Sewer inspection teams and a construction research group want to drive through large pipes, see the defects live and bring back a 3D record of the wall.
We need a six-wheeled inspection robot with a steerable camera, driving lights and two stereo camera pairs, one looking ahead and one back.

1. Volume: 50 a year. The maker is a small precision machine shop. It can carry one simple mould at most, and two fitters assemble.
2. Pipes from 600 mm inside diameter. In that size both stereo pairs, set level, sit within 30 mm of the height of the pipe's axis.
3. At most 750 mm long with everything fitted, so that it turns in a manhole chamber. At most 30 kg, a two-person lift.
4. Clears deposits 30 mm deep under its body.
5. Drives at 20 m/min or more, steers on the spot, and climbs 15 degrees on wet concrete while drawing 30 N of tether.
6. Our tether has one signal pair, no power, a 4-pole A-coded M12 plug and a shackle. It breaks at 2500 N, and the robot is hauled back by it.
7. Rated power 180 W at 25.2 V, carried on board for at least 30 minutes. Our chargers give 29.4 V, 2 A on a 5.5 x 2.1 mm plug.
8. The live camera reaches every point of the wall ahead and beside it, turns without end about a line along the pipe, and swings 90 degrees in 3 s.
9. Wet sewers at 0 to 30 °C: drips and spray everywhere, standing water to 100 mm. Knocks of 3 g.
10. A stop on the robot halts all motion while recording continues. Without power it may creep at no more than 20 mm/s on 15 degrees.
11. The mapping equipment lifts off in one piece with hand tools, to reach the inside of the robot.

# The design

**Where the pipe puts everything**

I start with the 600 mm pipe. With 156 mm wheels on a 176 mm track, the outer tread edges touch the wall 102 mm from the centreline and 1.5 mm up. The pipe's axis then lies 1.5 + √(300² − 102²) = 284 mm above the line under the wheels. That fixes the lens lines: 287 mm in front and 295.5 mm behind. The space over the hull, between the two bars, is free for the boxes.

A trailer for the boxes would keep the crawler low. But bumper to tail is already 583 mm, and the 167 mm left is too little for the battery and computer boxes one behind the other, 259 mm. Side by side they are wider than the robot. So the boxes stack on a deck over the rear half. The price is height: with 5.5 kg at about 260 mm and the rest at about 85 mm, the centre of gravity is near 122 mm. Over a half track of 88 mm it tips at about 36 degrees, which I accept.

I budget 23 kg, but adding up the pieces gives about 26 kg, so I size everything for 26.3 kg, or 258 N.

**Six driven wheels, two motors**

The climb takes 67 N for the slope, 30 N for the tether and about 13 N of rolling drag. That is 110 N, or 4.3 N m a side at a 78 mm radius. Turning on the spot is harder. A side can never need more than its grip: 129 N at a friction of 1.0 is 10 N m.

A motor on each wheel is out: a 60 W motor with gearhead is 123 mm long and the hull is 68 mm wide inside. Two 32 mm motors do fit side by side along the hull. Each gives 0.115 N m × 51 × 2 = 11.7 N m before losses, so I rate a side at 8 N m with 13 N m peak. A 2:1 bevel pair turns the drive onto the middle axle at 49 rpm, which is 24 m/min.

From there spur gears run to the end axles. An odd number of idlers keeps all wheels turning the same way. One idler over the 168 mm pitch needs gears 87 mm across, and the hull is 76 mm high. Three idlers give 28 teeth of module 1.5, 45 mm across, in a gallery 48 mm high. A chain would need a tensioner in a sealed gallery 12 mm deep.

If only one end wheel grips, 13 N m puts 620 N on a tooth and 1.24 kN on each idler's pin. The 10 mm pin bends at 76 MPa where it leaves the wall. The idlers run on needle bearings. Each pinion has a shaft with two 6902 bearings, and the gearhead only turns it through a key.

Each 15 mm axle runs in two 6002 bearings 21 mm apart. Half the weight on one wheel at 3 g is 387 N, which loads the outer bearing with 860 N and bends the axle at 30 MPa. Two lip seals back to back keep the water out.

**A sealed hull from one block**

Hull, lid and side covers are milled from 6061. A casting would need a pattern and still the same bearing and pin bores. The cavity is 63 mm deep with 11 mm corners, so a 20 mm cutter reaches the floor. Covers seal on 2 mm cord in grooves 1.5 mm deep. Axles, carriers, shafts and lamp bodies are turned. The wheel drives' spur gears are hobbed and hardened; the axle gears' hexagon bores go right through, so that a broach can pass.

The one mould goes to the tyre, which is moulded onto its aluminium centre. Its tread gaps run out to the sides, so both mould halves pull off along the axle.

The tether's shackle goes on a bought M10 eye in the solid tail wall. 2500 N on 58 mm² is 43 MPa.

**A head that turns without end**

The fork rolls about a line along the pipe and the camera block tilts ±90 degrees between its cheeks. The roll motor is 38 mm long and the fork's bore 24 mm deep, so this motor sits in the fixed head base. The tilt motor lies across the fork. A slip ring of twelve circuits carries its leads and the picture.

Both use a 16 mm gearmotor with 0.3 N m at 21 rpm. Through 48:18 teeth that is 0.8 N m for the roll, and through 44:18 and two idlers 0.73 N m for the tilt, both before losses; I rate them at 0.75 and 0.5 N m. Both turn at 45 degrees a second. The light, nearly balanced camera asks little of that; the seals' drag is the main load.

A knock on the head would bend brass teeth, at 2.4 N m in the roll and 2 N m in the tilt. So each large gear carries two linings and slips between steel faces under a disc spring. For the roll, 590 N × 2 faces × 8.5 mm at a friction of 0.11 to 0.16 gives 1.1 to 1.6 N m; the tilt slips at 0.95 to 1.4 N m. Hall switches beyond the clutches find the zeros again.

A bent 9 mm spring-steel rod runs ahead of the head. It reaches 361 mm from the middle axle and the camera about 330 mm.

**The mapping stack**

Deck and side plates are laser-cut 5052, and cross bars are sawn. Battery box and lid are printed in PA12 with melted-in inserts, because this shape would otherwise want a second mould. The computer draws 15 W without a fan, so its milled case is the heat sink. About 0.05 m² of surface at 12 W/m²K sheds 0.6 W/K, a rise of some 26 K with the cameras' converter in the case.

Each bar is a milled housing with two cameras 120 mm apart on a dowelled plate. It tilts on a clamp screw against a phenolic washer, with pins in arc slots as end stops. At 3 g fore and aft the front bar, 1.7 kg about 85 mm above its pivot, asks for 4.3 N m, and its own weight ahead of the pivot for another 0.8 N m. An M6 screw at 5 N m pulls 4.2 kN; at a friction of 0.2 and a 9 mm radius one washer face holds 7.5 N m. The rear bar is lighter and asks for 3.2 N m, so it gets a hand knob.

**Power, leads and the stop**

The tether brings no power, so a 25.2 V, 5 Ah battery goes in the lower box. Its 126 Wh last 42 minutes at 180 W. A fused strip in the bought terminal box feeds hull, computer and lights.

A line modem in the hull sends picture and commands over the tether's pair. Stereo pictures are recorded on board. Leads run outside in loops. Those to hull, head, computer case and bars end in sealed plugs, with a different pattern of contacts for each kind of circuit.

The stop button drops a relay that shorts both drive motors, and it also switches off the head's supply; computer and modem run on. The relay drops without power too. A holding brake would keep it quite still, and I left it out because the brief allows a slow creep without power. After a stop it allows none, so each drive motor must get a spring-applied brake that closes with the stop; room for it in the hull has to be found. Hauled home without power, the shorted motors and closed brakes drag, at most up to the tyres' grip of about 260 N.

**Building and opening it**

Axles, idlers and covers go in from the sides, then the motors as one unit from above, then boards and lid. Head, spotlights and bumper follow. The stack is built on the bench and lowered over two foot angles. Bars, panels and wheels go on last. To open the hull, a fitter unplugs the leads, undoes six side screws, lifts the stack off and takes out the lid's and angles' screws. The drive unit stands on two pull dowels, so it can slide back and come out.

**Check against the brief**

- 600 mm pipe: met. The top is 440 mm up, 446 mm with the front bar tilted, and the roof there is at about 575 mm.
- Lens height: met, 3 and 12 mm above the axis.
- Length: met, 643 mm, or 667 mm with the rear bar at its end of travel.
- Mass: met on estimate, 23 to 26 kg; to be weighed with brakes, new tow eye and sealed panels, for which 3.7 kg are left.
- Deposits: met, 40 mm under the hull.
- Speed: met, 24 m/min, and about 21 m/min when the battery is down to 21 V. Turning on the spot: 10 N m a side lies within the 13 N m peak; to be tested. Climb: torque met. The tyres need a friction of 0.44 on wet concrete, to be tested.
- Tether: plug met, by a 4-pole A-coded M12 socket in the tail. Pull along the eye's shank: met on strength but **missed** on rating, as 2500 N is a little above the 230 kg for which DIN 580 rates an M10 eye. A sideways pull is not covered. A swivelling eye rated for 255 kg (2500 N / 9.81 m/s²) or more in every direction must replace it; its thread and its room between the tail's sockets have to be worked out.
- Running time: 42 minutes by calculation; to be tested in the cold. Charging: met, by a sealed 5.5 x 2.1 mm socket with a 3 A fuse.
- Head: swing met, 90 degrees in 2 s, and it rolls without end. View **missed** for a thin strip of floor that the bumper's rod hides until the robot drives on: the buyer has still to say whether that will do, or the rod must move out of the camera's sight.
- Water: hull, head, spotlights, boxes and bars to be leak-tested. **Missed** for the two LED panels, which are photographic lights and not sealed. They need covers in dripping pipes, which this robot doesn't have, so sealed panels must replace them. If these weigh more, both bars' clamps have to be worked out again.
- Heat: about 56 °C at the computer case in 30 °C air; to be tested.
- 3 g: front clamp met dry, 7.5 N m against 5.1. It needs a friction of 0.135, which isn't shown for a wet washer and has to be measured. The rear knob depends on the hand that tightens it; to be tested. Bumper, head-on: the whole robot at 3 g brings 774 N, for which I estimate 155 MPa in the rod against a yield of 900 MPa; to be tested. Drop onto the bumper's tip: met by calculation. With half the load on each leg, 387 N × 134.5 mm / 71.6 mm³ is 727 MPa; a 6 mm rod would hide a little less floor, but yield at about 280 N. Each leg sits 22 mm deep in its side cover and presses there with 387 N / (9 × 22 mm²) + 6 × 387 N × 145.5 mm / (9 × 22² mm³), or 80 MPa, where 6061 yields at about 240 MPa.
- Stop: motion met on the level, and stereo recording runs on. **Missed** for the live camera, which goes dark with the head's supply: the stop must cut only the head's motors, and that circuit has to be worked out. **Missed** on a slope, where the robot creeps after a stop as it does without power: I estimate 11 mm/s on 20 degrees; to be tested. Without power, that is within the 20 mm/s allowed on 15 degrees.
- Lift-off: met. The battery leaves with the stack, so the bare crawler cannot drive.
- Tooling: met, one mould. Volume: 50 a year is about one a week; the hours of machining and fitting have to be added up.

Two more trade-offs remain. The wheelbase is almost twice the track, so turning scrubs the tyres. And the terminal box is only IP55, so the stack must stay above water.

The model that follows doesn't have the brakes, the head's new stop circuit, the new tow eye and the sealed panels yet. All four must be in before its release.

design.py (build123d, millimetres) builds the pieces and their assembly, and ends with product, the parts list, where each made piece names the folder of its shop programs. Its other words: bodies: what moves as one, the first standing still; joins: how the copies of a body hold; joints: a tree, each at 0 in the pose drawn; stops: copies that meet at the end of a range; couples: gears, screws, belts and cables; rolls: how it runs on the floor; cables: drawn only; order: each copy with the way it comes from, and how far; show: about six seconds of the product at work; along: threaded on before the wire is fixed; yearly: how many are made in a year; spec: the ratings, loads, sizes and flows of such a product; drives: what moves each axis; tools: tool points with their payload. Part 1 of 5:

FILE: design.py
"""Six-wheeled pipe inspection crawler with a pan-and-tilt head, two spotlights and a stereo payload.
X points forward, Y left and Z up; the origin is on the floor under the middle axle."""

import math
from functools import cache

from build123d import *


# ---------------------------------------------------------------- standards
PITCH = {2: 0.4, 2.5: 0.45, 3: 0.5, 4: 0.7, 5: 0.8, 6: 1, 8: 1.25, 10: 1.5}  # ISO 261
CLEARANCE = {2: 2.4, 2.5: 2.9, 3: 3.4, 4: 4.5, 5: 5.5, 6: 6.6, 8: 9}  # ISO 273
CAP_HEAD = {2: 3.8, 2.5: 4.5, 3: 5.5, 4: 7, 5: 8.5, 6: 10}  # ISO 4762
COUNTERBORE = {2: 4.2, 2.5: 5, 3: 6, 4: 8, 5: 10}
BUTTON_HEAD = {3: 5.7, 4: 7.6, 8: 14}  # ISO 7380
SOCKET = {2: 1.5, 2.5: 2, 3: 2.5, 4: 3, 5: 4, 6: 5, 8: 5}
GLAND_PITCH = 1.5  # EN 60423
BEARING_6002, BEARING_6805, BEARING_6800, BEARING_6902 = (15, 20.4, 32, 9), (25, 28.8, 37, 7), (10, 12.9, 19, 5), (15, 19.2, 28, 7)  # bore, inner ring, outside, width
# Sealed circular connectors to IEC 61076-2: the socket's thread and flats, the coupling's thread and pitch, the plug's length
LARGE_JOINT, LEAD_JOINT, LAMP_JOINT = (16, 19, 12, 1, 30), (12, 15, 8, 1, 22), (8, 10, 5, 0.5, 14)
JOINT_H, JOINT_THREAD, COUPLING_L = 5.5, 6, 5  # a socket's height over its wall, its thread's length, and how far the plug is screwed in
PLAY, PRESS, LEAD, SLOT_PLAY = 0.05, 0.02, 0.5, 0.3  # slip fit, press fit, lead-in chamfer, a pin in its slot
CORD, FINE_CORD, SPONGE_CORD = (2, 2.5, 1.5), (1.2, 1.5, 0.9), (2.5, 2.8, 1.7)  # sealing cord, its groove's width and depth
RING_CORD, RING_GROOVE_W, RING_GROOVE_DEPTH = 1.5, 2, 1.15  # O-rings on spigots

UP, DOWN, FORE, AFT, LEFT, RIGHT = Rot(0, 0, 0), Rot(180, 0, 0), Rot(0, 90, 0), Rot(0, -90, 0), Rot(-90, 0, 0), Rot(90, 0, 0)
BOTH = (1, -1)
FROM_BASE = (Align.CENTER, Align.CENTER, Align.MIN)


def facing(way, points):
    """Places at the points, with their Z axis turned the given way."""
    return [Pos(*point) * way for point in points]


def four(u, v):
    return [(a * u, b * v) for a in BOTH for b in BOTH]


# ---------------------------------------------------------------- wheels
WHEEL_R, AXLE_PITCH, WHEEL_Y = 78, 168, 88
AXLES = (-AXLE_PITCH, 0, AXLE_PITCH)
TYRE_W, RIM_R, RIM_W = 42, 54, 38
TREAD_BLOCKS, TREAD_GAP, TREAD_DEPTH = 44, 3.5, 3.5
RIB_R, RIB_W = 56, 12  # keys the tyre to the rim
BOSS_R, BOSS_Z, DISH_R, DISH_Z = 38, 18, 50, 11
RECESS_R, RECESS_Z = 45, -3  # room for the bearing carrier
DISC_D, DISC_T, DISC_DISH = 42, 4, 1.5
WHEEL_HEX = 12

# ---------------------------------------------------------------- hull, about the middle axle
HULL_X, HULL_Y, HULL_Z = 222, 46, 38
CHIN_X, CHIN_Z = 188, 2
CAVITY_X, CAVITY_L, CAVITY_Y, CAVITY_R, FLOOR_Z = -35, 320, 34, 11, -25
SEAL_LAND = 2.75
LID_T, LID_RIM, LID_SCREW_INSET, LID_SCREW_PITCH = 6, 12, 4.5, 42
LID_SCREW_Y, LID_END_X = HULL_Y - LID_SCREW_INSET, CAVITY_L / 2 + LID_RIM - LID_SCREW_INSET
LID_ROW = [CAVITY_X + k * LID_SCREW_PITCH for k in range(-3, 4)]
FOOT_ROW = LID_ROW[:4]  # these screws also hold the payload's foot angles
LID_SCREWS = [(x, s * LID_SCREW_Y) for x in LID_ROW[4:] for s in BOTH] + [(CAVITY_X + k * LID_END_X, s * y) for k, y in zip(BOTH, (30, 20)) for s in BOTH]
FOOT_SCREWS = [(x, s * LID_SCREW_Y) for s in BOTH for x in FOOT_ROW]
POWER_PORT, LEAD_PORTS, VALVE_AT = (74, -22), {"trigger": (49, 22), "stop": (49, -22), "head": (-100, 0)}, (74, 22)
COVER_T, GALLERY_R, GALLERY_DEPTH = 16, 24, 12
COVER_SCREW_PITCH, COVER_SCREW_Z, COVER_SINK = 56, 32, 6
COVER_SCREWS = ([((k + 0.5) * COVER_SCREW_PITCH, COVER_SCREW_Z) for k in range(-4, 4)] + [((k + 0.5) * COVER_SCREW_PITCH, -COVER_SCREW_Z) for k in range(-3, 3)]
                + [(s * 203, -10) for s in BOTH])
COVER_PINS, COVER_PIN = [(s * AXLE_PITCH, -32) for s in BOTH], (5, 12)  # they keep each axle's two bearings in line
TAIL_Z, SOCKET_Y, TOW_EYE = 20, 31, (10, 17)  # the eye has the thread and shank of DIN 580 M10, and room to turn between the two sockets
BUMPER_D, BUMPER_Y, BUMPER_Z, BUMPER_BEND_X, BUMPER_SEAT, BUMPER_SCREW_X = 9, 53, 13, 303.5, 22, 212

# ---------------------------------------------------------------- wheel drives
MODULE, GEAR_TEETH, GEAR_W, BACKLASH = 1.5, 28, 10, 0.1
GEAR_STEP = MODULE * GEAR_TEETH
IDLER_STEPS = (-3, -2, -1, 1, 2, 3)
AXLE_D, AXLE_START = BEARING_6002[0], HULL_Y - BEARING_6002[3]
SHIM_D, SHIM_T, END_FLOAT = 21, 1, 0.15  # DIN 988; the float keeps the cover from clamping the bearings
GEAR_Y, COVER_Y = HULL_Y + SHIM_T, HULL_Y + COVER_T
OUTER_BEARING_Y = HULL_Y + GALLERY_DEPTH
AXLE_COLLAR_Y = OUTER_BEARING_Y - END_FLOAT
AXLE_SHOULDER_Y, AXLE_END_Y = WHEEL_Y + RECESS_Z, WHEEL_Y + BOSS_Z - 1
GEAR_HEX, BEVEL_HEX, HEX_PLAY = 16, 12, 0.08  # across the flats; at 13 N m they bear 30 and 50 MPa
GEAR_BORE = (GEAR_HEX + 0.02, 1)  # round corners keep the quench from cracking it
PIN_D, PIN_L, NEEDLE_D, IDLER_HUB = 10, 22, 14, (18, 0.9)  # the idlers run on HK1010 needle bearings
CARRIER_SPIGOT, CARRIER_FLANGE, CARRIER_T, CARRIER_BOSS, CARRIER_RING = 40, 74, 5, 38, 46
CARRIER_SCREWS = four(12, 29)
AXLE_SEAL, AXLE_SEAL_Z = (15, 26, 7), 6
BEVEL_TEETH, PINION_TEETH, BEVEL_FACE, BEVEL_WEB = 30, 15, 8, 9
MOTOR_Y, MOTOR_D, MOTOR_L, MOTOR_SHAFT, MOTOR_PILOT, MOTOR_PCD = 17, 32, 123, 8, 20, 26
MOTOR_SCREWS = [(MOTOR_PCD / 2 * math.cos(a), MOTOR_PCD / 2 * math.sin(a)) for a in map(math.radians, (45, 135, 225, 315))]
MOTOR_SHAFT_L, MOTOR_KEY, MOTOR_KEYWAY = 15, (3, 5.2), (3.05, 5.4, 12)  # DIN 6885: width, top from the axis, length
PINION_TIP, PINION_BORE, PINION_FLAT, PINION_HUB_R, PINION_SCREW_Z = 16, 8, 3, 9, 27.5
PINION_BEARINGS, PINION_COLLAR, PINION_END = (32, 46), 18, 56  # from the apex; at 13 N m the front one takes 1.6 kN, and the gearhead only torque
BEVEL_WEB_Y = MOTOR_Y + BEVEL_WEB
BULKHEAD_LIP, BULKHEAD_Y, BULKHEAD_TOP, BULKHEAD_FOOT = (25, 1.5), CAVITY_Y - 0.2, 20, (56, 36, 7)
MOTOR_FLANGE_T, MOTOR_FLANGE_BORE, FLANGE_SCREWS, FLANGE_PINS = 5, 16, four(29, 15.5), [(0, s * 15) for s in BOTH]
BULKHEAD_X = -(PINION_BEARINGS[1] + BEARING_6902[3] + SHIM_T)
BULKHEAD_T, MOTOR_FACE = BULKHEAD_LIP[1] - BULKHEAD_X - PINION_BEARINGS[0], MOTOR_FLANGE_T - BULKHEAD_X
BULKHEAD_SCREWS, BULKHEAD_PINS = [(-24, 0), (-5, 11), (-5, -11)], [(-16, 0), (-4, 0)]
PULL_PIN, PULL_THREAD, PULL_SEAT = (6, 16), (4, 6), 6  # ISO 8735, put in greased: an M4 screw in a sleeve draws each, so that the drive unit can slide back
GUARD_T, GUARD_R, GUARD_Y, GUARD_BACK, GUARD_GAP = 1.5, 24.7, CAVITY_Y - 0.5, -44, 0.5  # the hood over the bevel gears clears their teeth by 1.5
GUARD_WELL, GUARD_SCREWS, GUARD_SEAT = (-11, 20.5), [(-38, s * 5) for s in BOTH], 3  # the modem's leads go down a well between the two wheels
BOARD_X, BOARD_L, BOARD_W, BOARD_T = 74, 92, 60, 1.6
BOARD_HOLES, BOARD_LIFT = four(41, 25), 22
BOARD_Z = FLOOR_Z + BOARD_LIFT
BOARD_PLUGS = {"left motor": (-25, -13), "right motor": (-25, 13), "power": (8, -22), "stop": (-40, -14), "trigger": (40, -14), "head": (36, 11), "modem": (42, 10)}
BRIDGE_U, BRIDGE_V = -5, 7  # the two motor bridges on the main board, whose X points backward
HEAT_BOSS, HEAT_PAD, HEAT_GAP = (16, 26, 3), 1.2, 1  # a boss rises from the floor to a gap pad under both bridges
MODEM_X, MODEM_W, MODEM_CAN, MODEM_HOLES, MODEM_LIFT = 47, 42, (30, 26, 11), four(17, 17), 6
MODEM_Z = FLOOR_Z + MODEM_LIFT

# ---------------------------------------------------------------- head, about the roll axis
HEAD_Z, ROLL_ANGLE, TILT_ANGLE, TILT_SWING = 145, 49, 40, 90
BASE_R, BASE_L, BASE_ROUND, BASE_BORE, BASE_WALL = 33, 79, 4, 50, 6
BASE_SOLE = WHEEL_R + HULL_Z - HEAD_Z
CRADLE, CRADLE_SINK, CRADLE_FOOT_X, CRADLE_SIDE_X, CRADLE_SIDE_Z = (72, HULL_Y - BASE_R, 20), 5, 28, 14, 8
CRADLE_Y = (HULL_Y + BASE_R) / 2
BASE_SCREWS = [(x - CRADLE[0] / 2, y) for x, y in four(CRADLE_FOOT_X, CRADLE_Y)]
CRADLE_SCREWS = [(k * CRADLE_SIDE_X - CRADLE[0] / 2, BASE_SOLE + CRADLE_SIDE_Z) for k in BOTH]
HEAD_PORT, LAMP_PORTS = (-14, 0), [(14, 2), (5, -14)]
HEAD_PLUGS = {"head": (14, 0), "left lamp": (-19, 1.5), "right lamp": (-13, 1.5), "roll": (0, -5.5), "slip ring": (0, -13.5), "index": (0, -10)}  # on the head board
NOSE_R, NOSE_T, NOSE_Y, NOSE_DROP, NOSE_BOSS, NOSE_SINK = 35, 12, 30, 53, 15, 5
NOSE_SCREWS, NOSE_ARCH, NOSE_SEAM = [(s * 21, -41) for s in BOTH], (9, 6), (1, 0.5)
ROLL_SEAL, ROLL_BEARING_X, NOSE_RING_X = (28, 38, 5), 2.3, -3
COLLAR_X, COLLAR_R, COLLAR_T = HULL_X + NOSE_T + 0.5, 35, 5.5
FLANGE_D, FLANGE_T, SPIGOT_L, ROLL_BORE, ROLL_GEAR_SEAT = 62, 3, 10, 8, 12
COLLAR_SCREWS = four(14, 23)
FINE_MODULE, FINE_W, FINE_BACKLASH = 0.5, 4, 0.04
ROLL_TEETH, TILT_TEETH, IDLER_TEETH, SMALL_TEETH = 48, 44, 34, 18
# A disc spring holds each head gear between two steel faces. Its two carbon linings run in the gears' grease, at a friction of 0.11 to 0.16:
# the roll slips at 1.1 to 1.6 N m and the tilt at 0.95 to 1.4, where 2.4 and 2 N m would bend a tooth
CLUTCH_PITCH, CLUTCH_THREAD_L, CLUTCH_LEAD, CLUTCH_PLAY, CLUTCH_WASHER_T, CLUTCH_NUT_T, KEYED_PLAY = 0.5, 3, 0.3, 0.04, 1, 2, 0.2
ROLL_SPRING, TILT_SPRING = (12.2, 25, 0.7, 1.6, 0.95), (8.2, 18, 0.7, 1.25, 0.82)  # DIN 2093: bore, outside, thickness, free and fitted height; 590 and 610 N
LINING_T, ROLL_LINING, TILT_LINING = 0.5, (14, 20), (10, 18)
ROLL_HUB, ROLL_RECESS, ROLL_FLATS, ROLL_WASHER_D, ROLL_NUT, INDEX_DISC = (22.5, 0.8), (20.5, CLUTCH_LEAD + CLUTCH_NUT_T + CLUTCH_WASHER_T + LINING_T), 10.5, ROLL_LINING[1], 14, (34.6, 1.5)
TILT_COLLAR, TILT_SEAT, TILT_RECESS, TILT_FLATS, TILT_WASHER_D, TILT_NUT, TILT_NUT_ROOM = (TILT_LINING[1], 1.1), 8, (18.5, 2.2), 6.5, TILT_LINING[1], 11, (14, 7.6)
TILT_SHOULDER, TILT_WHEEL_Y = (12.8, 0.3), 0.8  # the collar touches only the bearing's inner ring
TILT_INNER_RECESS = (TILT_RECESS[0], TILT_COLLAR[1] + LINING_T - TILT_WHEEL_Y)
ROLL_SEAT_L = FINE_W + ROLL_HUB[1] + LINING_T + INDEX_DISC[1] + ROLL_SPRING[4]
TILT_WEB = TILT_WHEEL_Y + FINE_W - TILT_RECESS[1]
TILT_WASHER_Y = TILT_WEB + LINING_T
TILT_NUT_Y = TILT_WASHER_Y + CLUTCH_WASHER_T + TILT_SPRING[4]
ROLL_MOTOR_Z = FINE_MODULE * (ROLL_TEETH + SMALL_TEETH) / 2
SERVO_D, SERVO_L, SERVO_SHAFT, SERVO_PILOT, SERVO_SCREW, SERVO_WALL, SERVO_FLAT = 16, 38, 3, 6, 6, 2.5, 1  # 16 mm gearmotor
POST_R, POST_SHORT, POST_LONG = 21, 8, 25
POSTS = [(POST_R * math.sin(a), POST_R * math.cos(a)) for a in map(math.radians, (70, 180, 290))]
PLATE_PIN_R, PLATE_PIN_L = 21.5, 16  # two dowels fix the centre distance of the roll gears
PLATE_PINS = [(PLATE_PIN_R * math.sin(a), PLATE_PIN_R * math.cos(a)) for a in map(math.radians, (125, 235))]
MOTOR_PLATE_X, MOTOR_PLATE_R = HULL_X - NOSE_BOSS - POST_SHORT - SERVO_WALL, 24.5
ROLL_GEAR_X = MOTOR_PLATE_X + SERVO_WALL + 0.5
HEAD_BOARD_X, HEAD_BOARD_NOTCH = MOTOR_PLATE_X - POST_LONG, (18, -1)
SLIP_D, SLIP_L, SLIP_EAR, SLIP_ROTOR = 12.5, 18, 10, 5
INDEX_R, INDEX_MAGNET, INDEX_SWITCH = 15.2, 2, (4, 12)  # marks the upright head, on the shaft's side of the clutch
FORK_X, FORK_R, FORK_FLAT, FORK_BORE, FORK_BORE_L = COLLAR_X + COLLAR_T, 34, 29, 42, 24
BARREL_L, GAP_X, GAP_Y, CHEEK_Y, CHEEK_R, TILT_X = 22, 30, 16.5, 24.5, 23.5, 63
TILT_IDLERS = [TILT_X - FINE_MODULE * (TILT_TEETH + k * IDLER_TEETH) / 2 for k in (1, 3)]
TILT_MOTOR_X = TILT_IDLERS[1] - FINE_MODULE * (IDLER_TEETH + SMALL_TEETH) / 2
CHEEK_POCKET_X, CHEEK_POCKET, CHEEK_POCKET_DEPTH, CHEEK_LAND = 40, (71, 25, 8.5), 5.2, 1.75
CHEEK_SCREWS, CHEEK_SEAT = [(x, s * 19) for x in (5, 20, TILT_X) for s in BOTH], 1.5
CHEEK_TIP_L, CHEEK_TIP_ANGLE, GAP_FACET, GAP_FACET_ANGLE = 12, 30, 6, 30
TILT_SEAL, TILT_FLANGE = (10, 19, 3), (21, 1)
TILT_STOP_R, TILT_STOP_DEPTH = 13.5, 2  # keeps the wires from twisting off
TILT_INDEX_R, TILT_MAGNET, TILT_SWITCH, TILT_SWITCH_WALL = 18.5, (3, 2), (4, 7), 1  # marks straight ahead, on the camera's side of the clutch and through the cheek's wall
TILT_MAGNET_DEPTH = 2.3  # the glue covers the magnet
BLOCK_Y, BLOCK_Z, BLOCK_FRONT, BLOCK_BACK, BLOCK_ROUND, BLOCK_EDGE = 16, 23, 17, -22, 14, 1
BLOCK_BORE, BLOCK_BORE_L, BLOCK_SLOT, BLOCK_SEAL = 17, 30, (10, 38, 8), (28.8, 42.8, 4)
TRUNNION_D, TRUNNION_BORE, TRUNNION_FLAT, TRUNNION_SCREW_Y, TRUNNION_RING_Y = 10, 5, 4.5, 11.2, 14.3
FACE_T, FACE_FLAT, FACET_ANGLE, FACE_SCREWS, FACE_SINK = 7, 12.5, 22, four(9, 9), 2
WINDOW_D, WINDOW_T, LED_SIZE, LED_AT, LED_WIRE_Z, LED_WIRE_HOLE = 16, 2, (8, 24, 1.6), 5.6, 16, 2.5
MODULE_EAR_Z, MODULE_EAR_T = 12, 1.5
SCREW_SEAL, SCREW_SEAL_SEAT = (2, 1), (4.5, 0.75)  # an O-ring round each screw, in the back of the front plate

# ---------------------------------------------------------------- spotlights, about the bridge's front face
LAMP_X, LAMP_Y, LAMP_Z = 189, 53.5, 34
BRIDGE_T, BRIDGE_TOP, BRIDGE_RING, BRIDGE_SCREW_Y, BRIDGE_SINK, BRIDGE_SPOT = 18, 40, 30, 20, 3.5, 24.5
NECK_D, SHELL_D, SHELL_SHOULDER, SHELL_END, SHELL_TAIL = 22, 44, 11, 22.2, -31.5
BEZEL_D, BEZEL_L, BEZEL_MOUTH, BEZEL_THREAD, TAIL_THREAD, LAMP_PITCH = 46, 18, 35, 42, 18, 1
TAIL_D, TAIL_L, TAIL_FLATS, TAIL_FLATS_L = 26, 25, 24, 18
LAMP_GLASS, LAMP_GLASS_Z, MR11_D, LAMP_BORE, LAMP_RING_Z = (40, 3), 23.4, 35, 13, -20.5
MR11_L, HOLDER, HOLDER_BORE, HOLDER_FLOOR = 31.5, (17, 9), 17.5, -18  # an MR11 lamp without its pins, and a round GU4 holder

# ---------------------------------------------------------------- payload frame and boxes
LID_TOP = WHEEL_R + HULL_Z + LID_T
FRAME_X, FRAME_Y = sum(FOOT_ROW) / len(FOOT_ROW), 54
ANGLE_L, ANGLE_W, ANGLE_H, ANGLE_T = 170, 20, 30, 3
SIDE_T, SIDE_REAR, SIDE_HEEL, SIDE_BOTTOM, SIDE_SCREW_Z = 4, -203, -222, 128, 144
ANGLE_HOLES, CLINCH = (-47, -19, 19, 47), (5.4, 7.9)  # one angle serves both sides
SIDE_SCREWS = [FRAME_X + x for x in ANGLE_HOLES[1:]]  # a key reaches these between the wheels
DECK_Z, DECK_T, DECK_ENDS = 173, 5, (-200, -8)
CROSS_W, CROSS_H, CROSS_X, DECK_SCREW_Y = 16, 20, [FRAME_X + s * 64 for s in BOTH], 30
BEAM_X, BEAM_W, BEAM_SCREW_Z = 8, 24, 7
GREY_X, GREY, GREY_LID_H, GREY_CORNER, WALL = -102.5, (135, 110, 72), 18, 6, 3
GREY_Z = DECK_Z + DECK_T
GREY_SCREWS, GREY_LID_SCREWS = four(45, 44), [(58, s * 45.5) for s in BOTH]
GREY_EAR_R, GREY_EAR_T, GREY_FLANGE, DRIVER_HOLE = 5, 11, 4, 8  # the deck lets a driver through to the ears' screws
GREY_EARS = [(-GREY[0] / 2 - GREY_EAR_R, s * 42) for s in BOTH]
GREY_SEAL = (GREY[0] - 2 * WALL, GREY[1] - 2 * WALL, 35)  # it runs inside the screws
BATTERY_X, BATTERY, STRAP_Y, PAD, PAD_GAP = 6, (88, 75, 44), 43, (20, 70, 3), 2
STOP_X, GREY_GLAND_X, GREY_PORT_Z, CHARGE_AT, MAIN_SWITCH_AT = -47, 30, 56, (-10, 40), (-50, 29)
CASE_X, CASE, CASE_CORNER, RIM_H, RIM_BORDER, TOP_T = -124, (124, 144, 49), 7, 10, 3, 3
CASE_Z = GREY_Z + GREY[2] + GREY_LID_H
CASE_SCREWS, FLOOR_SCREWS, FLOOR_RING = four(53, 63), four(36, 30), 9  # an O-ring lies round each screw under the floor
CASE_ROOM = (CASE[0] - 2 * WALL, CASE[1] - 2 * JOINT_THREAD, 24)
COMPUTER, COMPUTER_Y, COMPUTER_Z, COMPUTER_SCREWS, COMPUTER_POST_D = (100, 72, 3), 22, 11, four(44, 15), 8
SPREADER_T, COMPUTER_T, JACK_ROW, JACK_Z, JACK_DEPTH, JACK_PITCH, LEAD_END_L = 5, 9.6, (86, 16, 14), 17, 9, 17, 25  # 52 mm lie in front of the jacks
# Tongue and grip of the plugs on the computer: USB type A, RJ45 to IEC 60603-7, a two-way housing, a DC barrel 5.5
USB_END, RJ45_END, PULSE_END, DC_END = ((12, 4.5, 0.5), (15, 8, 2)), ((11.7, 8, 0.5), (14, 12, 2)), ((7, 4, 0.5), (8, 6, 1)), ((5.5, 5.5, 2.75), (9, 9, 4.5))
CASE_BOSS, CASE_PAD, CASE_GAP = (56, 50, 3), 2, 1.5  # boss and posts are milled in one set-up, and the flat spreader is screwed onto the posts
PORTS, PORT_Z, PORT_WINDOW, RIM_RELIEF = [k * 20 for k in range(-1, 3)], 42, (14, 9, 2.5), (96, 1, 4)  # spare ports in the right wall
SOCKET_PITCH, SOCKET_Z = 26, 35
CASE_LEADS = {name: (side, k * SOCKET_PITCH, joint) for name, side, k, joint in (
    ("front bar", -1, -1.5, LEAD_JOINT), ("rear bar", 1, -1.5, LEAD_JOINT), ("Ethernet", 1, -0.5, LARGE_JOINT), ("trigger", 1, 0.5, LEAD_JOINT), ("supply", 1, 1.5, LEAD_JOINT))}
BAR_CONVERTER_Y = -46
GASKET_T, GASKET_GAP = 1, 0.85
RIM_Z, RIM_OPENING = CASE[2] + GASKET_GAP, (CASE[0] - 10, *CASE_ROOM[1:])
TOP_Z = CASE_Z + RIM_Z + RIM_H
JUNCTION_X, JUNCTION, JUNCTION_FOOT, JUNCTION_LID, JUNCTION_GLAND_Z = -88, (56, 106, 48), 8, 9, 28
JUNCTION_EARS = [(s * 8, s * 59) for s in BOTH]

# ---------------------------------------------------------------- stereo bars and panels
FRONT_PIVOT, REAR_PIVOT, FRONT_SWING, REAR_SWING = (36, 218), (-228, 225), 20, 15
LUG_R, LUG_Y, LUG_T, EAR_T, WASHER_T = 13, -3, 12, 11, 1
STOP_R, STOP_PIN, STOP_PIN_L, STOP_SEAT, STOP_SLOT_DEPTH = 9, 5, 12, 8, 4  # two pins share the load at each end of the swing
EAR_Y, EAR_HOLE = LUG_Y - WASHER_T, 6.4
POST_FOOT, POST_SCREWS = (28, 52), (36, 47)
SLAB_X, SLAB_T = 15, 10
BRACKET_T, BRACKET_Y, BRACKET_BOTTOM, BRACKET_BOLT_Z, BRACKET_PIN, BRACKET_PIN_D = 6, 17, -14, 4, (10, -7), 3
TONGUE_X, TONGUE_Z, TONGUE_T, RISER_SCREWS, RISER_W = 69, 20, 11, (46, 58), 20
STEREO_X, STEREO_Z, STEREO, STEREO_POCKET = 115, 287, (200, 58, 10), (182, 39, 9)
REAR_X, REAR_Z, REAR, REAR_POCKET = -276, 295.5, (180, 47, 5), (164, 31, 8.5)
BAR_L, BAR_FLOOR, STEREO_FACE_T, REAR_FACE_T, RIM_SINK = 57, 10, 5, 5, 2.5
LENS_Y, RIM_SCREW_Z = 60, 23.5
SUNK_SCREWS, LENS_SCREWS = four(87.5, RIM_SCREW_Z) + four(20, RIM_SCREW_Z) + [(s * 95.5, 0) for s in BOTH], four(LENS_Y, RIM_SCREW_Z)  # the heads over and under the lenses stand proud
STEREO_SCREWS = SUNK_SCREWS + LENS_SCREWS
REAR_SCREWS = four(84, 19.5) + four(28, 19.5)
PORT_D, PORT_SCREWS, PORT_FLANGE, PORT_GLASS, STEREO_RECESS = 37, four(19.5, 10.5), (50, 38, 3), (31, 2), (60, 24, 3)
CAMERA, CAMERA_SCREW, CAMERA_PLATE, CAMERA_PLATE_SCREW_Y, CAMERA_PLATE_PIN_Y = (29, 25), 10, (152, 28, 4), 24, 36
BAR_PORT, ARM_SCREW_Z, ARM_T = (-13, 42), 10, 10
HUB, HUB_CAN, HUB_SCREWS = (30, 26, 2), (30, 12, 8), [(s * 11, s * 10) for s in BOTH]
FRONT_PANEL, REAR_PANEL = (140, 95, 22), (140, 90, 31)  # width, height, foot
FRONT_PANEL_X, REAR_PANEL_X = -17, -40
SHOE, SHOE_FLOOR, SHOE_LIP, SHOE_FOOT, SHOE_WHEEL = (26, 24, 9), 5.5, 7.5, 18, (24, 4)  # ISO 518
SHOE_SCREWS, SHOE_SCREW_L = (-5, 5), 10  # two, so that a light cannot turn its shoe

# ---------------------------------------------------------------- frames of the groups
HULL = Pos(0, 0, WHEEL_R)
SIDES = [HULL * Rot(0, 0, 180) * RIGHT, HULL * RIGHT]  # left, right: Y up, Z outward
HUBS = [HULL * Pos(x, 0, 0) * way for way in (LEFT, RIGHT) for x in AXLES]
STUB_HUBS, DRIVE_HUBS = [HUBS[k] for k in (0, 2, 3, 5)], [HUBS[1], HUBS[4]]
IDLERS = [HULL * Pos(k * GEAR_STEP, 0, 0) * way * Rot(0, 0, k % 2 * 180 / GEAR_TEETH) for way in (LEFT, RIGHT) for k in IDLER_STEPS]
PINIONS = [HULL * Pos(0, s * MOTOR_Y, 0) * AFT * Rot(0, 0, -s * 90) for s in BOTH]  # at the bevels' apex, Z toward the motor
MAIN_BOARD = HULL * Pos(BOARD_X, 0, BOARD_Z) * Rot(0, 0, 180)
HEAD = Pos(0, 0, HEAD_Z)
NOSE = HEAD * Pos(HULL_X, 0, 0)
ROLLED = HEAD * Rot(ROLL_ANGLE, 0, 0)
FORK = ROLLED * Pos(FORK_X, 0, 0)
CHEEKS = [FORK, FORK * DOWN]  # the geared side and the cable side
TILTED = FORK * Pos(TILT_X, 0, 0) * Rot(0, -TILT_ANGLE, 0)
TRUNNIONS = [TILTED * LEFT, TILTED * RIGHT]
FACETS = [Pos(FACE_T, 0, s * FACE_FLAT) * Rot(0, -s * FACET_ANGLE, 0) * Pos(0, 0, s * LED_AT) * FORE for s in BOTH]
GAP_FACETS = [Pos(GAP_X, 0, s * (CHEEK_R - GAP_FACET)) * Rot(0, -s * GAP_FACET_ANGLE, 0) * FORE for s in BOTH]
SERVOS = [HEAD * Pos(MOTOR_PLATE_X, 0, ROLL_MOTOR_Z) * FORE, FORK * Pos(TILT_MOTOR_X, CHEEK_Y - SERVO_WALL, 0) * LEFT]
SERVO_PHASES = [180 / SMALL_TEETH - ROLL_ANGLE * ROLL_TEETH / SMALL_TEETH, 180 / SMALL_TEETH]
LAMPS = [HEAD * Pos(LAMP_X, s * LAMP_Y, LAMP_Z) * FORE for s in BOTH]
GREY_BOX, CASE_BOX, JUNCTION_BOX = Pos(GREY_X, 0, GREY_Z), Pos(CASE_X, 0, CASE_Z), Pos(JUNCTION_X, 0, TOP_Z)
FRONT_HINGE, REAR_HINGE = (Pos(x, 0, z) for x, z in (FRONT_PIVOT, REAR_PIVOT))
CLAMPS = [FRONT_HINGE * RIGHT * Rot(0, 0, 180), REAR_HINGE * RIGHT * Rot(0, 0, -90)]  # X toward a stop pin, Z toward the screw's head
BARS = [Pos(STEREO_X, 0, STEREO_Z), Pos(REAR_X, 0, REAR_Z) * Rot(0, 0, 180)]  # on the housings' open faces
PANELS = [BARS[0] * Pos(FRONT_PANEL_X, 0, STEREO[1] / 2), BARS[1] * Pos(REAR_PANEL_X, 0, REAR[1] / 2)]


# ================================================================ features
def turned(profile):
    """The solid that a half section of (radius, z) corners sweeps about Z."""
    with BuildPart() as piece:
        with BuildSketch(Plane.XZ):
            Polygon(*profile, align=None)
        revolve(axis=Axis.Z)
    return piece.part


def cut(places, shape):
    """Takes a hole of that shape out of the piece at each place."""
    with Locations(*places):
        add(shape, mode=Mode.SUBTRACT)


@cache
def hole(*steps, lead=0, point=False):
    """A stepped hole down from z = 0; steps are (diameter, depth), with a chamfer at the mouth and a drill's point if asked."""
    profile, z = [(0, 0)], 0
    if lead:
        profile, z = profile + [(steps[0][0] / 2 + lead, 0)], -lead
    for d, depth in steps:
        profile, z = profile + [(d / 2, z), (d / 2, -depth)], -depth
    return turned(profile + [(0, z - point * 0.3 * steps[-1][0])])


def tapped(m, grip, pitch=None):
    """A blind thread for a screw that enters by grip."""
    pitch = pitch or PITCH[m]
    return hole((m, round(grip + 1.6 * pitch, 1)), (round(m - pitch, 2), round(grip + 3.6 * pitch, 1)), point=True)


def counterbored(m, sink, depth):
    return hole((COUNTERBORE[m], sink), (CLEARANCE[m], depth))


def countersunk(m, depth):
    return hole((CLEARANCE[m], depth), lead=(2.24 * m - CLEARANCE[m]) / 2)


def plain(m, depth):
    return hole((CLEARANCE[m], depth))


def dowel_seat(d, grip, fit=-PRESS):
    """A blind reamed hole for a dowel that enters by grip."""
    return hole((d + fit, grip + 0.5), (d - 0.2, grip + 1.5), point=True)


def ring_profile(bore, outside, start, end, edge=0.3):
    """Half section of a ring whose four edges are chamfered."""
    a, b = bore / 2, outside / 2
    return [(a + edge, start), (b - edge, start), (b, start + edge), (b, end - edge), (b - edge, end), (a + edge, end), (a, end - edge), (a, start + edge)]


def notch(radius, middle, width=RING_GROOVE_W, depth=RING_GROOVE_DEPTH):
    """Corners of a groove in an outside diameter, with z rising."""
    return [(radius, middle - width / 2), (radius - depth, middle - width / 2), (radius - depth, middle + width / 2), (radius, middle + width / 2)]


def track(length, width, radius, grow=0):
    """A rounded rectangle, grown all round; a full radius makes it a slot."""
    with BuildSketch() as sketch:
        if length == width == 2 * radius:
            Circle(radius + grow)
        elif width == 2 * radius:
            SlotOverall(length + 2 * grow, width + 2 * grow)
        else:
            RectangleRounded(length + 2 * grow, width + 2 * grow, radius + grow)
    return sketch.sketch


def pocket(size, depth):
    with BuildPart() as piece:
        extrude(track(*size), -depth)
    return piece.part


def seal_groove(size, land, cord):
    """The groove for an O-ring cord that runs round an opening."""
    with BuildPart() as piece:
        extrude(track(*size, land + cord[1] / 2), -cord[2])
        extrude(track(*size, land - cord[1] / 2), -cord[2], mode=Mode.SUBTRACT)
    return piece.part


def stop_slot(radius, pin, middle, swing, depth):
    """An arc slot down from z = 0, whose ends stop a pin so many degrees to each side of its middle."""
    half = swing - math.degrees(SLOT_PLAY / 2 / radius)
    with BuildPart() as piece:
        with BuildSketch():
            with BuildLine(mode=Mode.PRIVATE):
                arc = CenterArc((0, 0), radius, middle - half, 2 * half)
            SlotArc(arc, pin + SLOT_PLAY)
        extrude(amount=-depth)
    return piece.part


def half_tooth(module, teeth, backlash, radius):
    """Half the angle that an involute tooth of 20 degrees fills at a radius."""
    pitch, involute = module * teeth / 2, lambda a: math.tan(a) - a
    base = pitch * math.cos(math.radians(20))
    return (math.pi * module / 2 - backlash) / (2 * pitch) + involute(math.radians(20)) - involute(math.acos(min(base / radius, 1)))


def gear_outline(module, teeth, backlash):
    """Spur teeth, the first one on +X."""
    root, pitch, tip = (module * (teeth / 2 + k) for k in (-1.25, 0, 1))
    radii = [root, max(root + 0.1 * module, pitch * math.cos(math.radians(20))), pitch, tip]

    def flank(k, side):
        turns = [2 * math.pi * k / teeth + side * half_tooth(module, teeth, backlash, r) for r in radii]
        return [(r * math.cos(a), r * math.sin(a)) for r, a in zip(radii, turns)]

    with BuildSketch() as sketch:
        with BuildLine():
            for k in range(teeth):
                rising, falling = flank(k, -1), flank(k, 1)
                ThreePointArc(*rising[1:])
                Line(rising[3], falling[3])
                ThreePointArc(*falling[1:])
                following = flank(k + 1, -1)
                Polyline(falling[1], falling[0], following[0], following[1])
        make_face()
    return sketch.sketch


def gear_blank(module, teeth, bore, width, hub=None, back_hub=None, recess=None, top_recess=None):
    """Half section of a gear before its teeth are cut; hubs and recesses are (diameter, length), back hub and recess at z = 0."""
    tip, a, edge = module * (teeth / 2 + 1), bore / 2, 0.3
    top = [(hub[0] / 2, width), (hub[0] / 2, width + hub[1])] if hub else []
    start, end = -back_hub[1] if back_hub else 0, width + (hub[1] if hub else 0)
    back = [(a, recess[1]), (recess[0] / 2, recess[1]), (recess[0] / 2, 0)] if recess else [(a, start + edge), (a + edge, start)]
    bottom = [(back_hub[0] / 2, start), (back_hub[0] / 2, 0)] if back_hub else []
    mouth = [(top_recess[0] / 2, end), (top_recess[0] / 2, end - top_recess[1]), (a, end - top_recess[1])] if top_recess else [(a + edge, end), (a, end - edge)]
    return [*back, *bottom, (tip, 0), (tip, width), *top, *mouth]


def spur_gear(module, teeth, backlash, blank):
    with BuildPart() as piece:
        add(turned([(r + 0.1 * (r > module * teeth / 2), z) for r, z in blank]))
        extrude(gear_outline(module, teeth, backlash), max(z for _, z in blank), both=True, mode=Mode.INTERSECT)
    return piece.part


def d_shaft(d, flat, start, end):
    """A shaft along Z with a flat toward +Y."""
    with BuildPart() as piece:
        with BuildSketch(Plane.XY.offset(start)):
            Circle(d / 2)
            with Locations((0, flat)):
                Rectangle(d, d, align=(Align.CENTER, Align.MIN), mode=Mode.SUBTRACT)
        extrude(amount=end - start)
    return piece.part


def hexagon_cut(flats, start, end):
    """What a mill takes off a shaft along Z to leave a hexagon."""
    with BuildPart() as piece:
        with BuildSketch(Plane.XY.offset(start)):
            Circle(flats)
            RegularPolygon(flats / 2, 6, major_radius=False, mode=Mode.SUBTRACT)
        extrude(amount=end - start)
    return piece.part


def flats_cut(flats, start, end):
    """The same for two flats that face along X."""
    with BuildPart() as piece:
        with Locations(*[(s * flats, 0, start) for s in BOTH]):
            Box(flats, 2 * flats, end - start, align=FROM_BASE)
    return piece.part


def keyed_washer(seat, flats, outside, thickness):
    """A washer that the two flats of its shaft turn."""
    with BuildPart() as piece:
        with BuildSketch(mode=Mode.PRIVATE) as bore:
            Circle((seat + KEYED_PLAY) / 2)
            Rectangle(flats + KEYED_PLAY, outside, mode=Mode.INTERSECT)
        Cylinder(outside / 2, thickness, align=FROM_BASE)
        extrude(bore.sketch, thickness, mode=Mode.SUBTRACT)
    return piece.part


# ================================================================ hull
CAVITY, GALLERY = (CAVITY_L, 2 * CAVITY_Y, CAVITY_R), (2 * (AXLE_PITCH + GALLERY_R), 2 * GALLERY_R, GALLERY_R)
HULL_OUTLINE = [(-HULL_X, HULL_Z), (-HULL_X, CHIN_Z), (-CHIN_X, -HULL_Z), (CHIN_X, -HULL_Z), (HULL_X, CHIN_Z), (HULL_X, HULL_Z)]
TAIL_BORE = HULL_X + CAVITY_X - CAVITY_L / 2 + 9
STANDOFFS = [(middle + x, y) for middle, holes in ((BOARD_X, BOARD_HOLES), (MODEM_X, MODEM_HOLES)) for x, y in holes]


def make_hull():
    with BuildPart() as piece:
        with BuildSketch(Plane.XZ):
            Polygon(*HULL_OUTLINE, align=None)
        extrude(amount=HULL_Y, both=True)
        cut([Pos(CAVITY_X, 0, HULL_Z)], pocket(CAVITY, HULL_Z - FLOOR_Z))
        extrude(Pos(BOARD_X - BRIDGE_U, 0, FLOOR_Z) * track(*HEAT_BOSS), BOARD_LIFT - HEAT_GAP)
        cut([Pos(CAVITY_X, 0, HULL_Z)], seal_groove(CAVITY, SEAL_LAND, CORD))
        cut([Pos(x, y, HULL_Z) for x, y in LID_SCREWS + FOOT_SCREWS], tapped(4, 7))
        cut([Pos(HULL_X + x, y, HULL_Z) for x, y in BASE_SCREWS], tapped(4, 10))
        cut([Pos(x, y, FLOOR_Z) for x, y in BULKHEAD_SCREWS], tapped(4, 6))
        cut([Pos(x, y, FLOOR_Z) for x, y in BULKHEAD_PINS], dowel_seat(PULL_PIN[0], PULL_SEAT))
        cut([Pos(x, y, FLOOR_Z) for x, y in STANDOFFS], tapped(3, 6))
        wall, seat = HULL_Y - CAVITY_Y, (BEARING_6002[2] - PRESS, BEARING_6002[3])
        for s, way in zip(BOTH, (LEFT, RIGHT)):
            cut(facing(way, [(x, s * HULL_Y, 0) for x in AXLES]), hole(seat, (26, wall), lead=LEAD))
            cut(facing(way, [(k * GEAR_STEP, s * HULL_Y, 0) for k in IDLER_STEPS if k * GEAR_STEP < CAVITY_X + CAVITY_L / 2 - CAVITY_R]), hole((PIN_D - PRESS, wall), lead=LEAD))
            cut(facing(way, [(IDLER_STEPS[-1] * GEAR_STEP, s * HULL_Y, 0)]), hole((PIN_D - PRESS, wall - 1), (PIN_D - 0.2, wall), lead=LEAD, point=True))
            cut(facing(way, [(x, s * HULL_Y, z) for x, z in COVER_SCREWS]), tapped(4, 6))
            cut(facing(way, [(x, s * HULL_Y, z) for x, z in COVER_PINS]), dowel_seat(COVER_PIN[0], COVER_PIN[1] / 2))
        cut(facing(FORE, [(HULL_X, y, HEAD_Z - WHEEL_R + z) for y, z in NOSE_SCREWS]), tapped(5, 9))
        cut(facing(AFT, [(-HULL_X, s * SOCKET_Y, TAIL_Z) for s in BOTH]), hole((16, 9), (16 - GLAND_PITCH, TAIL_BORE), point=True))  # M16 x 1.5
        cut(facing(AFT, [(-HULL_X, 0, TAIL_Z)]), tapped(*TOW_EYE))
    return piece.part


def make_lid():
    with BuildPart() as piece:
        extrude(track(CAVITY_L + 2 * LID_RIM, 2 * HULL_Y, 6), LID_T)
        cut([Pos(x - CAVITY_X, y, LID_T) for x, y in LID_SCREWS + FOOT_SCREWS], plain(4, LID_T))
        for m, ports in ((LARGE_JOINT[0], [POWER_PORT]), (LEAD_JOINT[0], LEAD_PORTS.values()), (8, [VALVE_AT])):  # threads for sockets and valve
            cut([Pos(x - CAVITY_X, y, LID_T) for x, y in ports], hole((m, LID_T)))
    return piece.part


def make_side_cover():
    """One piece serves both sides, so each end has a seat for the bumper."""
    with BuildPart() as piece:
        with BuildSketch():
            Polygon(*HULL_OUTLINE, align=None)
        extrude(amount=COVER_T)
        chamfer(piece.edges().group_by(Axis.Z)[-1], 0.8)
        cut([DOWN], pocket(GALLERY, GALLERY_DEPTH))
        cut([DOWN], seal_groove(GALLERY, SEAL_LAND, CORD))
        cut(facing(DOWN, [(x, y, 0) for x, y in COVER_PINS]), dowel_seat(COVER_PIN[0], COVER_PIN[1] / 2, 0.03))
        cut([Pos(x, 0, COVER_T) for x in AXLES], hole((CARRIER_SPIGOT, COVER_T - GALLERY_DEPTH), lead=LEAD))
        cut([Pos(x, 0, COVER_T) for x in AXLES], seal_groove((CARRIER_RING, CARRIER_RING, CARRIER_RING / 2), 0, CORD))
        cut([Pos(x + u, v, COVER_T) for x in AXLES for u, v in CARRIER_SCREWS], tapped(4, 7))
        cut([Pos(x, y, COVER_T) for x, y in COVER_SCREWS], counterbored(4, COVER_SINK, COVER_T))
        for s, way in zip(BOTH, (FORE, AFT)):
            cut(facing(way, [(s * HULL_X, BUMPER_Z, BUMPER_Y - HULL_Y)]), hole((BUMPER_D + 0.1, BUMPER_SEAT), lead=LEAD, point=True))
            cut([Pos(s * BUMPER_SCREW_X, BUMPER_Z, COVER_T)], hole((4, COVER_Y - BUMPER_Y)))
    return piece.part


def make_bumper():
    leg = BUMPER_BEND_X - HULL_X + BUMPER_SEAT
    with BuildPart() as piece:
        with BuildLine():
            Line((-leg, -BUMPER_Y), (0, -BUMPER_Y))
            ThreePointArc((0, -BUMPER_Y), (BUMPER_Y, 0), (0, BUMPER_Y))
            Line((0, BUMPER_Y), (-leg, BUMPER_Y))
        with BuildSketch(Plane.YZ.offset(-leg)):
            with Locations((-BUMPER_Y, 0)):
                Circle(BUMPER_D / 2)
        sweep()
        chamfer(piece.edges().group_by(Axis.X)[0], LEAD)
    return piece.part


# ================================================================ wheel drives
CARRIER_END = AXLE_SEAL_Z + 2 * AXLE_SEAL[2]
CARRIER_IN, CARRIER_SEAT = OUTER_BEARING_Y - COVER_Y, (BEARING_6002[2] - PRESS) / 2

CARRIER_PROFILE = [
    (CARRIER_SEAT + LEAD, CARRIER_IN), ((CARRIER_SPIGOT - PLAY) / 2 - LEAD, CARRIER_IN), ((CARRIER_SPIGOT - PLAY) / 2, CARRIER_IN + LEAD), ((CARRIER_SPIGOT - PLAY) / 2, 0),
    (CARRIER_FLANGE / 2, 0), (CARRIER_FLANGE / 2, CARRIER_T - LEAD), (CARRIER_FLANGE / 2 - LEAD, CARRIER_T), (CARRIER_BOSS / 2, CARRIER_T),
    (CARRIER_BOSS / 2, CARRIER_END + 0.5), (CARRIER_BOSS / 2 - 1, CARRIER_END + 1.5), (10, CARRIER_END + 1.5), (10, CARRIER_END), (AXLE_SEAL[1] / 2, CARRIER_END),
    (AXLE_SEAL[1] / 2, CARRIER_IN + BEARING_6002[3] + LEAD), (AXLE_SEAL[1] / 2 + LEAD, CARRIER_IN + BEARING_6002[3]),
    (CARRIER_SEAT, CARRIER_IN + BEARING_6002[3]), (CARRIER_SEAT, CARRIER_IN + LEAD)]


def make_bearing_carrier():
    with BuildPart() as piece:
        add(turned(CARRIER_PROFILE))
        cut([Pos(x, y, CARRIER_T) for x, y in CARRIER_SCREWS], plain(4, CARRIER_T))
    return piece.part


BEVEL_CLIP = (11.5, 1.1)  # DIN 471 groove: diameter, width
GEAR_SEAT, BEVEL_SEAT = (GEAR_Y - AXLE_START, GEAR_Y + GEAR_W - AXLE_START), (BEVEL_WEB_Y - AXLE_START, 0)


def axle_profile(driven):
    """Z runs outward from the inner bearing's inner face."""
    r, corner, gear, stub = AXLE_D / 2, WHEEL_HEX / 2 + 0.8, GEAR_HEX / 2 + 1, (BEVEL_HEX - HEX_PLAY) / 2 - 0.02
    shoulder, end, clip = AXLE_SHOULDER_Y - AXLE_START, AXLE_END_Y - AXLE_START, BEVEL_SEAT[0]
    inner = [(0, clip - 3), (stub - LEAD, clip - 3), (stub, clip - 3 + LEAD), *notch(stub, clip - BEVEL_CLIP[1] / 2, BEVEL_CLIP[1], stub - BEVEL_CLIP[0] / 2)[:3],
             (stub + 0.4, clip), (stub + 0.8, clip + 0.4), (stub + 0.8, 0)] if driven else [(0, 0)]
    return [*inner, (r - LEAD, 0), (r, LEAD), (r, GEAR_SEAT[0]), (gear - LEAD, GEAR_SEAT[0]), (gear, GEAR_SEAT[0] + LEAD), (gear, GEAR_SEAT[1]), (r + 2, GEAR_SEAT[1]),
            (r + 2, AXLE_COLLAR_Y - AXLE_START), (r, AXLE_COLLAR_Y - AXLE_START), (r, shoulder - 0.3), (r - 0.3, shoulder), (corner, shoulder), (corner, end - 1), (corner - 1, end), (0, end)]


def axle(driven):
    with BuildPart() as piece:
        add(turned(axle_profile(driven)))
        cut([UP], hexagon_cut(WHEEL_HEX - PLAY, AXLE_SHOULDER_Y - AXLE_START, AXLE_END_Y - AXLE_START))
        cut([UP], hexagon_cut(GEAR_HEX - HEX_PLAY, *GEAR_SEAT))
        if driven:
            cut([UP], hexagon_cut(BEVEL_HEX - HEX_PLAY, *BEVEL_SEAT))
        cut([Pos(0, 0, AXLE_END_Y - AXLE_START)], tapped(8, 12.5))
    return piece.part


def make_stub_axle():
    return axle(False)


def make_drive_axle():
    return axle(True)


AXLE_GEAR_BLANK, IDLER_BLANK = gear_blank(MODULE, GEAR_TEETH, GEAR_HEX, GEAR_W), gear_blank(MODULE, GEAR_TEETH, NEEDLE_D - PRESS, GEAR_W, IDLER_HUB, IDLER_HUB)


def make_axle_gear():
    with BuildPart() as piece:
        add(spur_gear(MODULE, GEAR_TEETH, BACKLASH, AXLE_GEAR_BLANK))
        with BuildSketch() as bore:
            RegularPolygon(GEAR_BORE[0] / 2, 6, major_radius=False)
            fillet(bore.vertices(), GEAR_BORE[1])
        extrude(amount=GEAR_W, mode=Mode.SUBTRACT)
    return piece.part


def make_idler_gear():
    return spur_gear(MODULE, GEAR_TEETH, BACKLASH, IDLER_BLANK)


PINION_JOURNAL = BEARING_6902[0] + 0.01  # k5
COUPLING_BORE = (MOTOR_SHAFT + 0.1, MOTOR_KEYWAY[2] + 2)  # its play keeps the tooth force off the gearhead


def pinion_shaft_profile():
    """Z runs from the bevels' apex toward the motor."""
    nose, r, collar, (front, rear) = PINION_BORE / 2, PINION_JOURNAL / 2, PINION_COLLAR / 2, PINION_BEARINGS
    return [(0, PINION_TIP), (nose - LEAD, PINION_TIP), (nose, PINION_TIP + LEAD), (nose, front - 0.4), (nose + 0.4, front), (r - LEAD, front), (r, front + LEAD), (r, front + BEARING_6902[3]),
            (collar, front + BEARING_6902[3]), (collar, rear), (r, rear), (r, PINION_END - LEAD), (r - LEAD, PINION_END), (0, PINION_END)]


def make_pinion_shaft():
    with BuildPart() as piece:
        add(turned(pinion_shaft_profile()))
        with Locations((0, PINION_FLAT, PINION_TIP)):
            Box(2 * PINION_BORE, PINION_BORE, PINION_BEARINGS[0] - PINION_TIP - LEAD, align=(Align.CENTER, Align.MIN, Align.MIN), mode=Mode.SUBTRACT)
        cut([Pos(0, 0, PINION_END)], hole(COUPLING_BORE, lead=LEAD, point=True))
        with Locations((0, 0, PINION_END)):
            Box(MOTOR_KEYWAY[1], MOTOR_KEYWAY[0], MOTOR_KEYWAY[2], align=(Align.MIN, Align.CENTER, Align.MAX), mode=Mode.SUBTRACT)
    return piece.part


def make_motor_bulkhead():
    """The housing of both pinion shafts' bearings, about the middle of its back."""
    with BuildPart() as piece:
        with Locations((0, 0, FLOOR_Z)):
            Box(BULKHEAD_T, 2 * BULKHEAD_Y, BULKHEAD_TOP - FLOOR_Z, align=(Align.MIN, Align.CENTER, Align.MIN))
            Box(*BULKHEAD_FOOT, align=(Align.MIN, Align.CENTER, Align.MIN))
        fillet([e for e in piece.edges().filter_by(Axis.Z) if abs(e.center().X - BULKHEAD_T) < 0.01 and abs(e.center().Y) < CAVITY_Y - 1], 5.5)
        cut(facing(AFT, [(0, s * MOTOR_Y, 0) for s in BOTH]), hole((BEARING_6902[2] - PRESS, BULKHEAD_T - BULKHEAD_LIP[1]), (BULKHEAD_LIP[0], BULKHEAD_T), lead=0.3))
        cut(facing(AFT, [(0, y, z) for y, z in FLANGE_SCREWS]), plain(3, BULKHEAD_T))
        cut(facing(AFT, [(0, y, z) for y, z in FLANGE_PINS]), dowel_seat(3, 6))
        cut(facing(DOWN, [(x - BULKHEAD_X, y, FLOOR_Z) for x, y in BULKHEAD_SCREWS]), plain(4, BULKHEAD_FOOT[2]))
        cut(facing(DOWN, [(x - BULKHEAD_X, y, FLOOR_Z) for x, y in BULKHEAD_PINS]), hole((PULL_PIN[0] + 0.03, BULKHEAD_FOOT[2]), lead=0.3))
        cut([Pos(x - BULKHEAD_X, y, BULKHEAD_TOP) for x, y in GUARD_SCREWS], tapped(3, 5))
    return piece.part


def make_motor_flange():
    """About the middle of the face that the motors bear on; it also shuts the bearings in."""
    with BuildPart() as piece:
        extrude(Plane.YZ * track(2 * BULKHEAD_Y, 2 * BULKHEAD_TOP, 2), MOTOR_FLANGE_T)
        cut(facing(AFT, [(0, s * MOTOR_Y, 0) for s in BOTH]), hole((MOTOR_PILOT + 0.02, MOTOR_FLANGE_T / 2), (MOTOR_FLANGE_BORE, MOTOR_FLANGE_T), lead=0.3))
        cut(facing(FORE, [(MOTOR_FLANGE_T, s * MOTOR_Y + u, v) for s in BOTH for u, v in MOTOR_SCREWS]), countersunk(3, MOTOR_FLANGE_T))
        cut(facing(FORE, [(MOTOR_FLANGE_T, y, z) for y, z in FLANGE_SCREWS]), hole((3, MOTOR_FLANGE_T)))
        cut(facing(FORE, [(MOTOR_FLANGE_T, y, z) for y, z in FLANGE_PINS]), hole((3.03, MOTOR_FLANGE_T), lead=0.3))
    return piece.part


def guard_outline(grow):
    """The room of the bevel gears, seen along the axle."""
    r, sole = GUARD_R + grow, FLOOR_Z + GUARD_GAP
    with BuildSketch(Plane.XZ) as sketch:
        with BuildLine():
            Polyline((0, r), (GUARD_BACK, r), (GUARD_BACK, sole), (r, sole), (r, 0))
            CenterArc((0, 0), r, 0, 90)
        make_face()
    return sketch.sketch


def make_gear_guard():
    """About the middle axle. With the hull's walls and the bulkhead it shuts the bevel gears in; the leads lie on its roof."""
    (well_x, well_y), top, ahead = GUARD_WELL, GUARD_R + GUARD_T, (Align.MIN, Align.CENTER, Align.CENTER)
    with BuildPart() as piece:
        extrude(guard_outline(GUARD_T), GUARD_Y, both=True)
        with Locations((well_x, 0, 0)):
            Box(2 * top, 2 * well_y, 3 * top, align=ahead, mode=Mode.SUBTRACT)
        fillet([e for e in piece.edges() if e.center().Z > 1 and e.center().X > well_x - 1 and abs(e.center().Y) < well_y + 1], 1)
        with BuildPart(mode=Mode.SUBTRACT):
            extrude(guard_outline(0), GUARD_Y, both=True)
            split(bisect_by=Plane.YZ.offset(BULKHEAD_X + BULKHEAD_T - 2))
            with Locations((well_x - GUARD_T, 0, 0)):
                Box(2 * top, 2 * (well_y + GUARD_T), 3 * top, align=ahead, mode=Mode.SUBTRACT)
        with Locations((BULKHEAD_X, 0, FLOOR_Z)):
            Box(BULKHEAD_T, 2 * CAVITY_Y, BULKHEAD_TOP - FLOOR_Z, align=(Align.MIN, Align.CENTER, Align.MIN), mode=Mode.SUBTRACT)
            Box(*[size + 2 * GUARD_GAP for size in BULKHEAD_FOOT], align=(Align.MIN, Align.CENTER, Align.MIN), mode=Mode.SUBTRACT)
        cut([Pos(x, y, top) for x, y in GUARD_SCREWS], hole((6.5, top - BULKHEAD_TOP - GUARD_SEAT), (CLEARANCE[3], top - BULKHEAD_TOP)))
    return piece.part


def make_main_board():
    with BuildPart() as piece:
        extrude(track(BOARD_L, BOARD_W, 7), BOARD_T)
        cut([Pos(x, y, BOARD_T) for x, y in BOARD_HOLES], hole((3.2, BOARD_T)))
    return piece.part


# ================================================================ wheels, about the tyre's middle
WHEEL_PROFILE = [(RECESS_R + 1, -RIM_W / 2), (RIM_R, -RIM_W / 2), (RIM_R, -RIB_W / 2), (RIB_R, -RIB_W / 2), (RIB_R, RIB_W / 2), (RIM_R, RIB_W / 2), (RIM_R, RIM_W / 2),
                 (DISH_R + 2, RIM_W / 2), (DISH_R + 1, BOSS_Z), (WHEEL_HEX / 2, BOSS_Z), (WHEEL_HEX / 2, RECESS_Z + 0.3), (WHEEL_HEX / 2 + 0.3, RECESS_Z),
                 (RECESS_R, RECESS_Z), (RECESS_R, 1 - RIM_W / 2)]
BOSS_CONE = 5
DISC_PROFILE = [(CLEARANCE[8] / 2, 0), (DISC_D / 2, 0), (DISC_D / 2, DISC_T - 1), (DISC_D / 2 - 1, DISC_T), (11, DISC_T), (11 - DISC_DISH, DISC_T - DISC_DISH), (CLEARANCE[8] / 2, DISC_T - DISC_DISH)]


def make_wheel_centre():
    with BuildPart() as piece:
        add(turned(WHEEL_PROFILE))
        cut([UP], turned([(BOSS_R - BOSS_CONE, BOSS_Z), (BOSS_R, BOSS_Z - BOSS_CONE), (BOSS_R, DISH_Z), (DISH_R, DISH_Z), (DISH_R, BOSS_Z - 1), (DISH_R + 1, BOSS_Z)]))
        with BuildSketch():
            RegularPolygon(WHEEL_HEX / 2 + 0.01, 6, major_radius=False)
        extrude(amount=RIM_W, both=True, mode=Mode.SUBTRACT)
    return piece.part
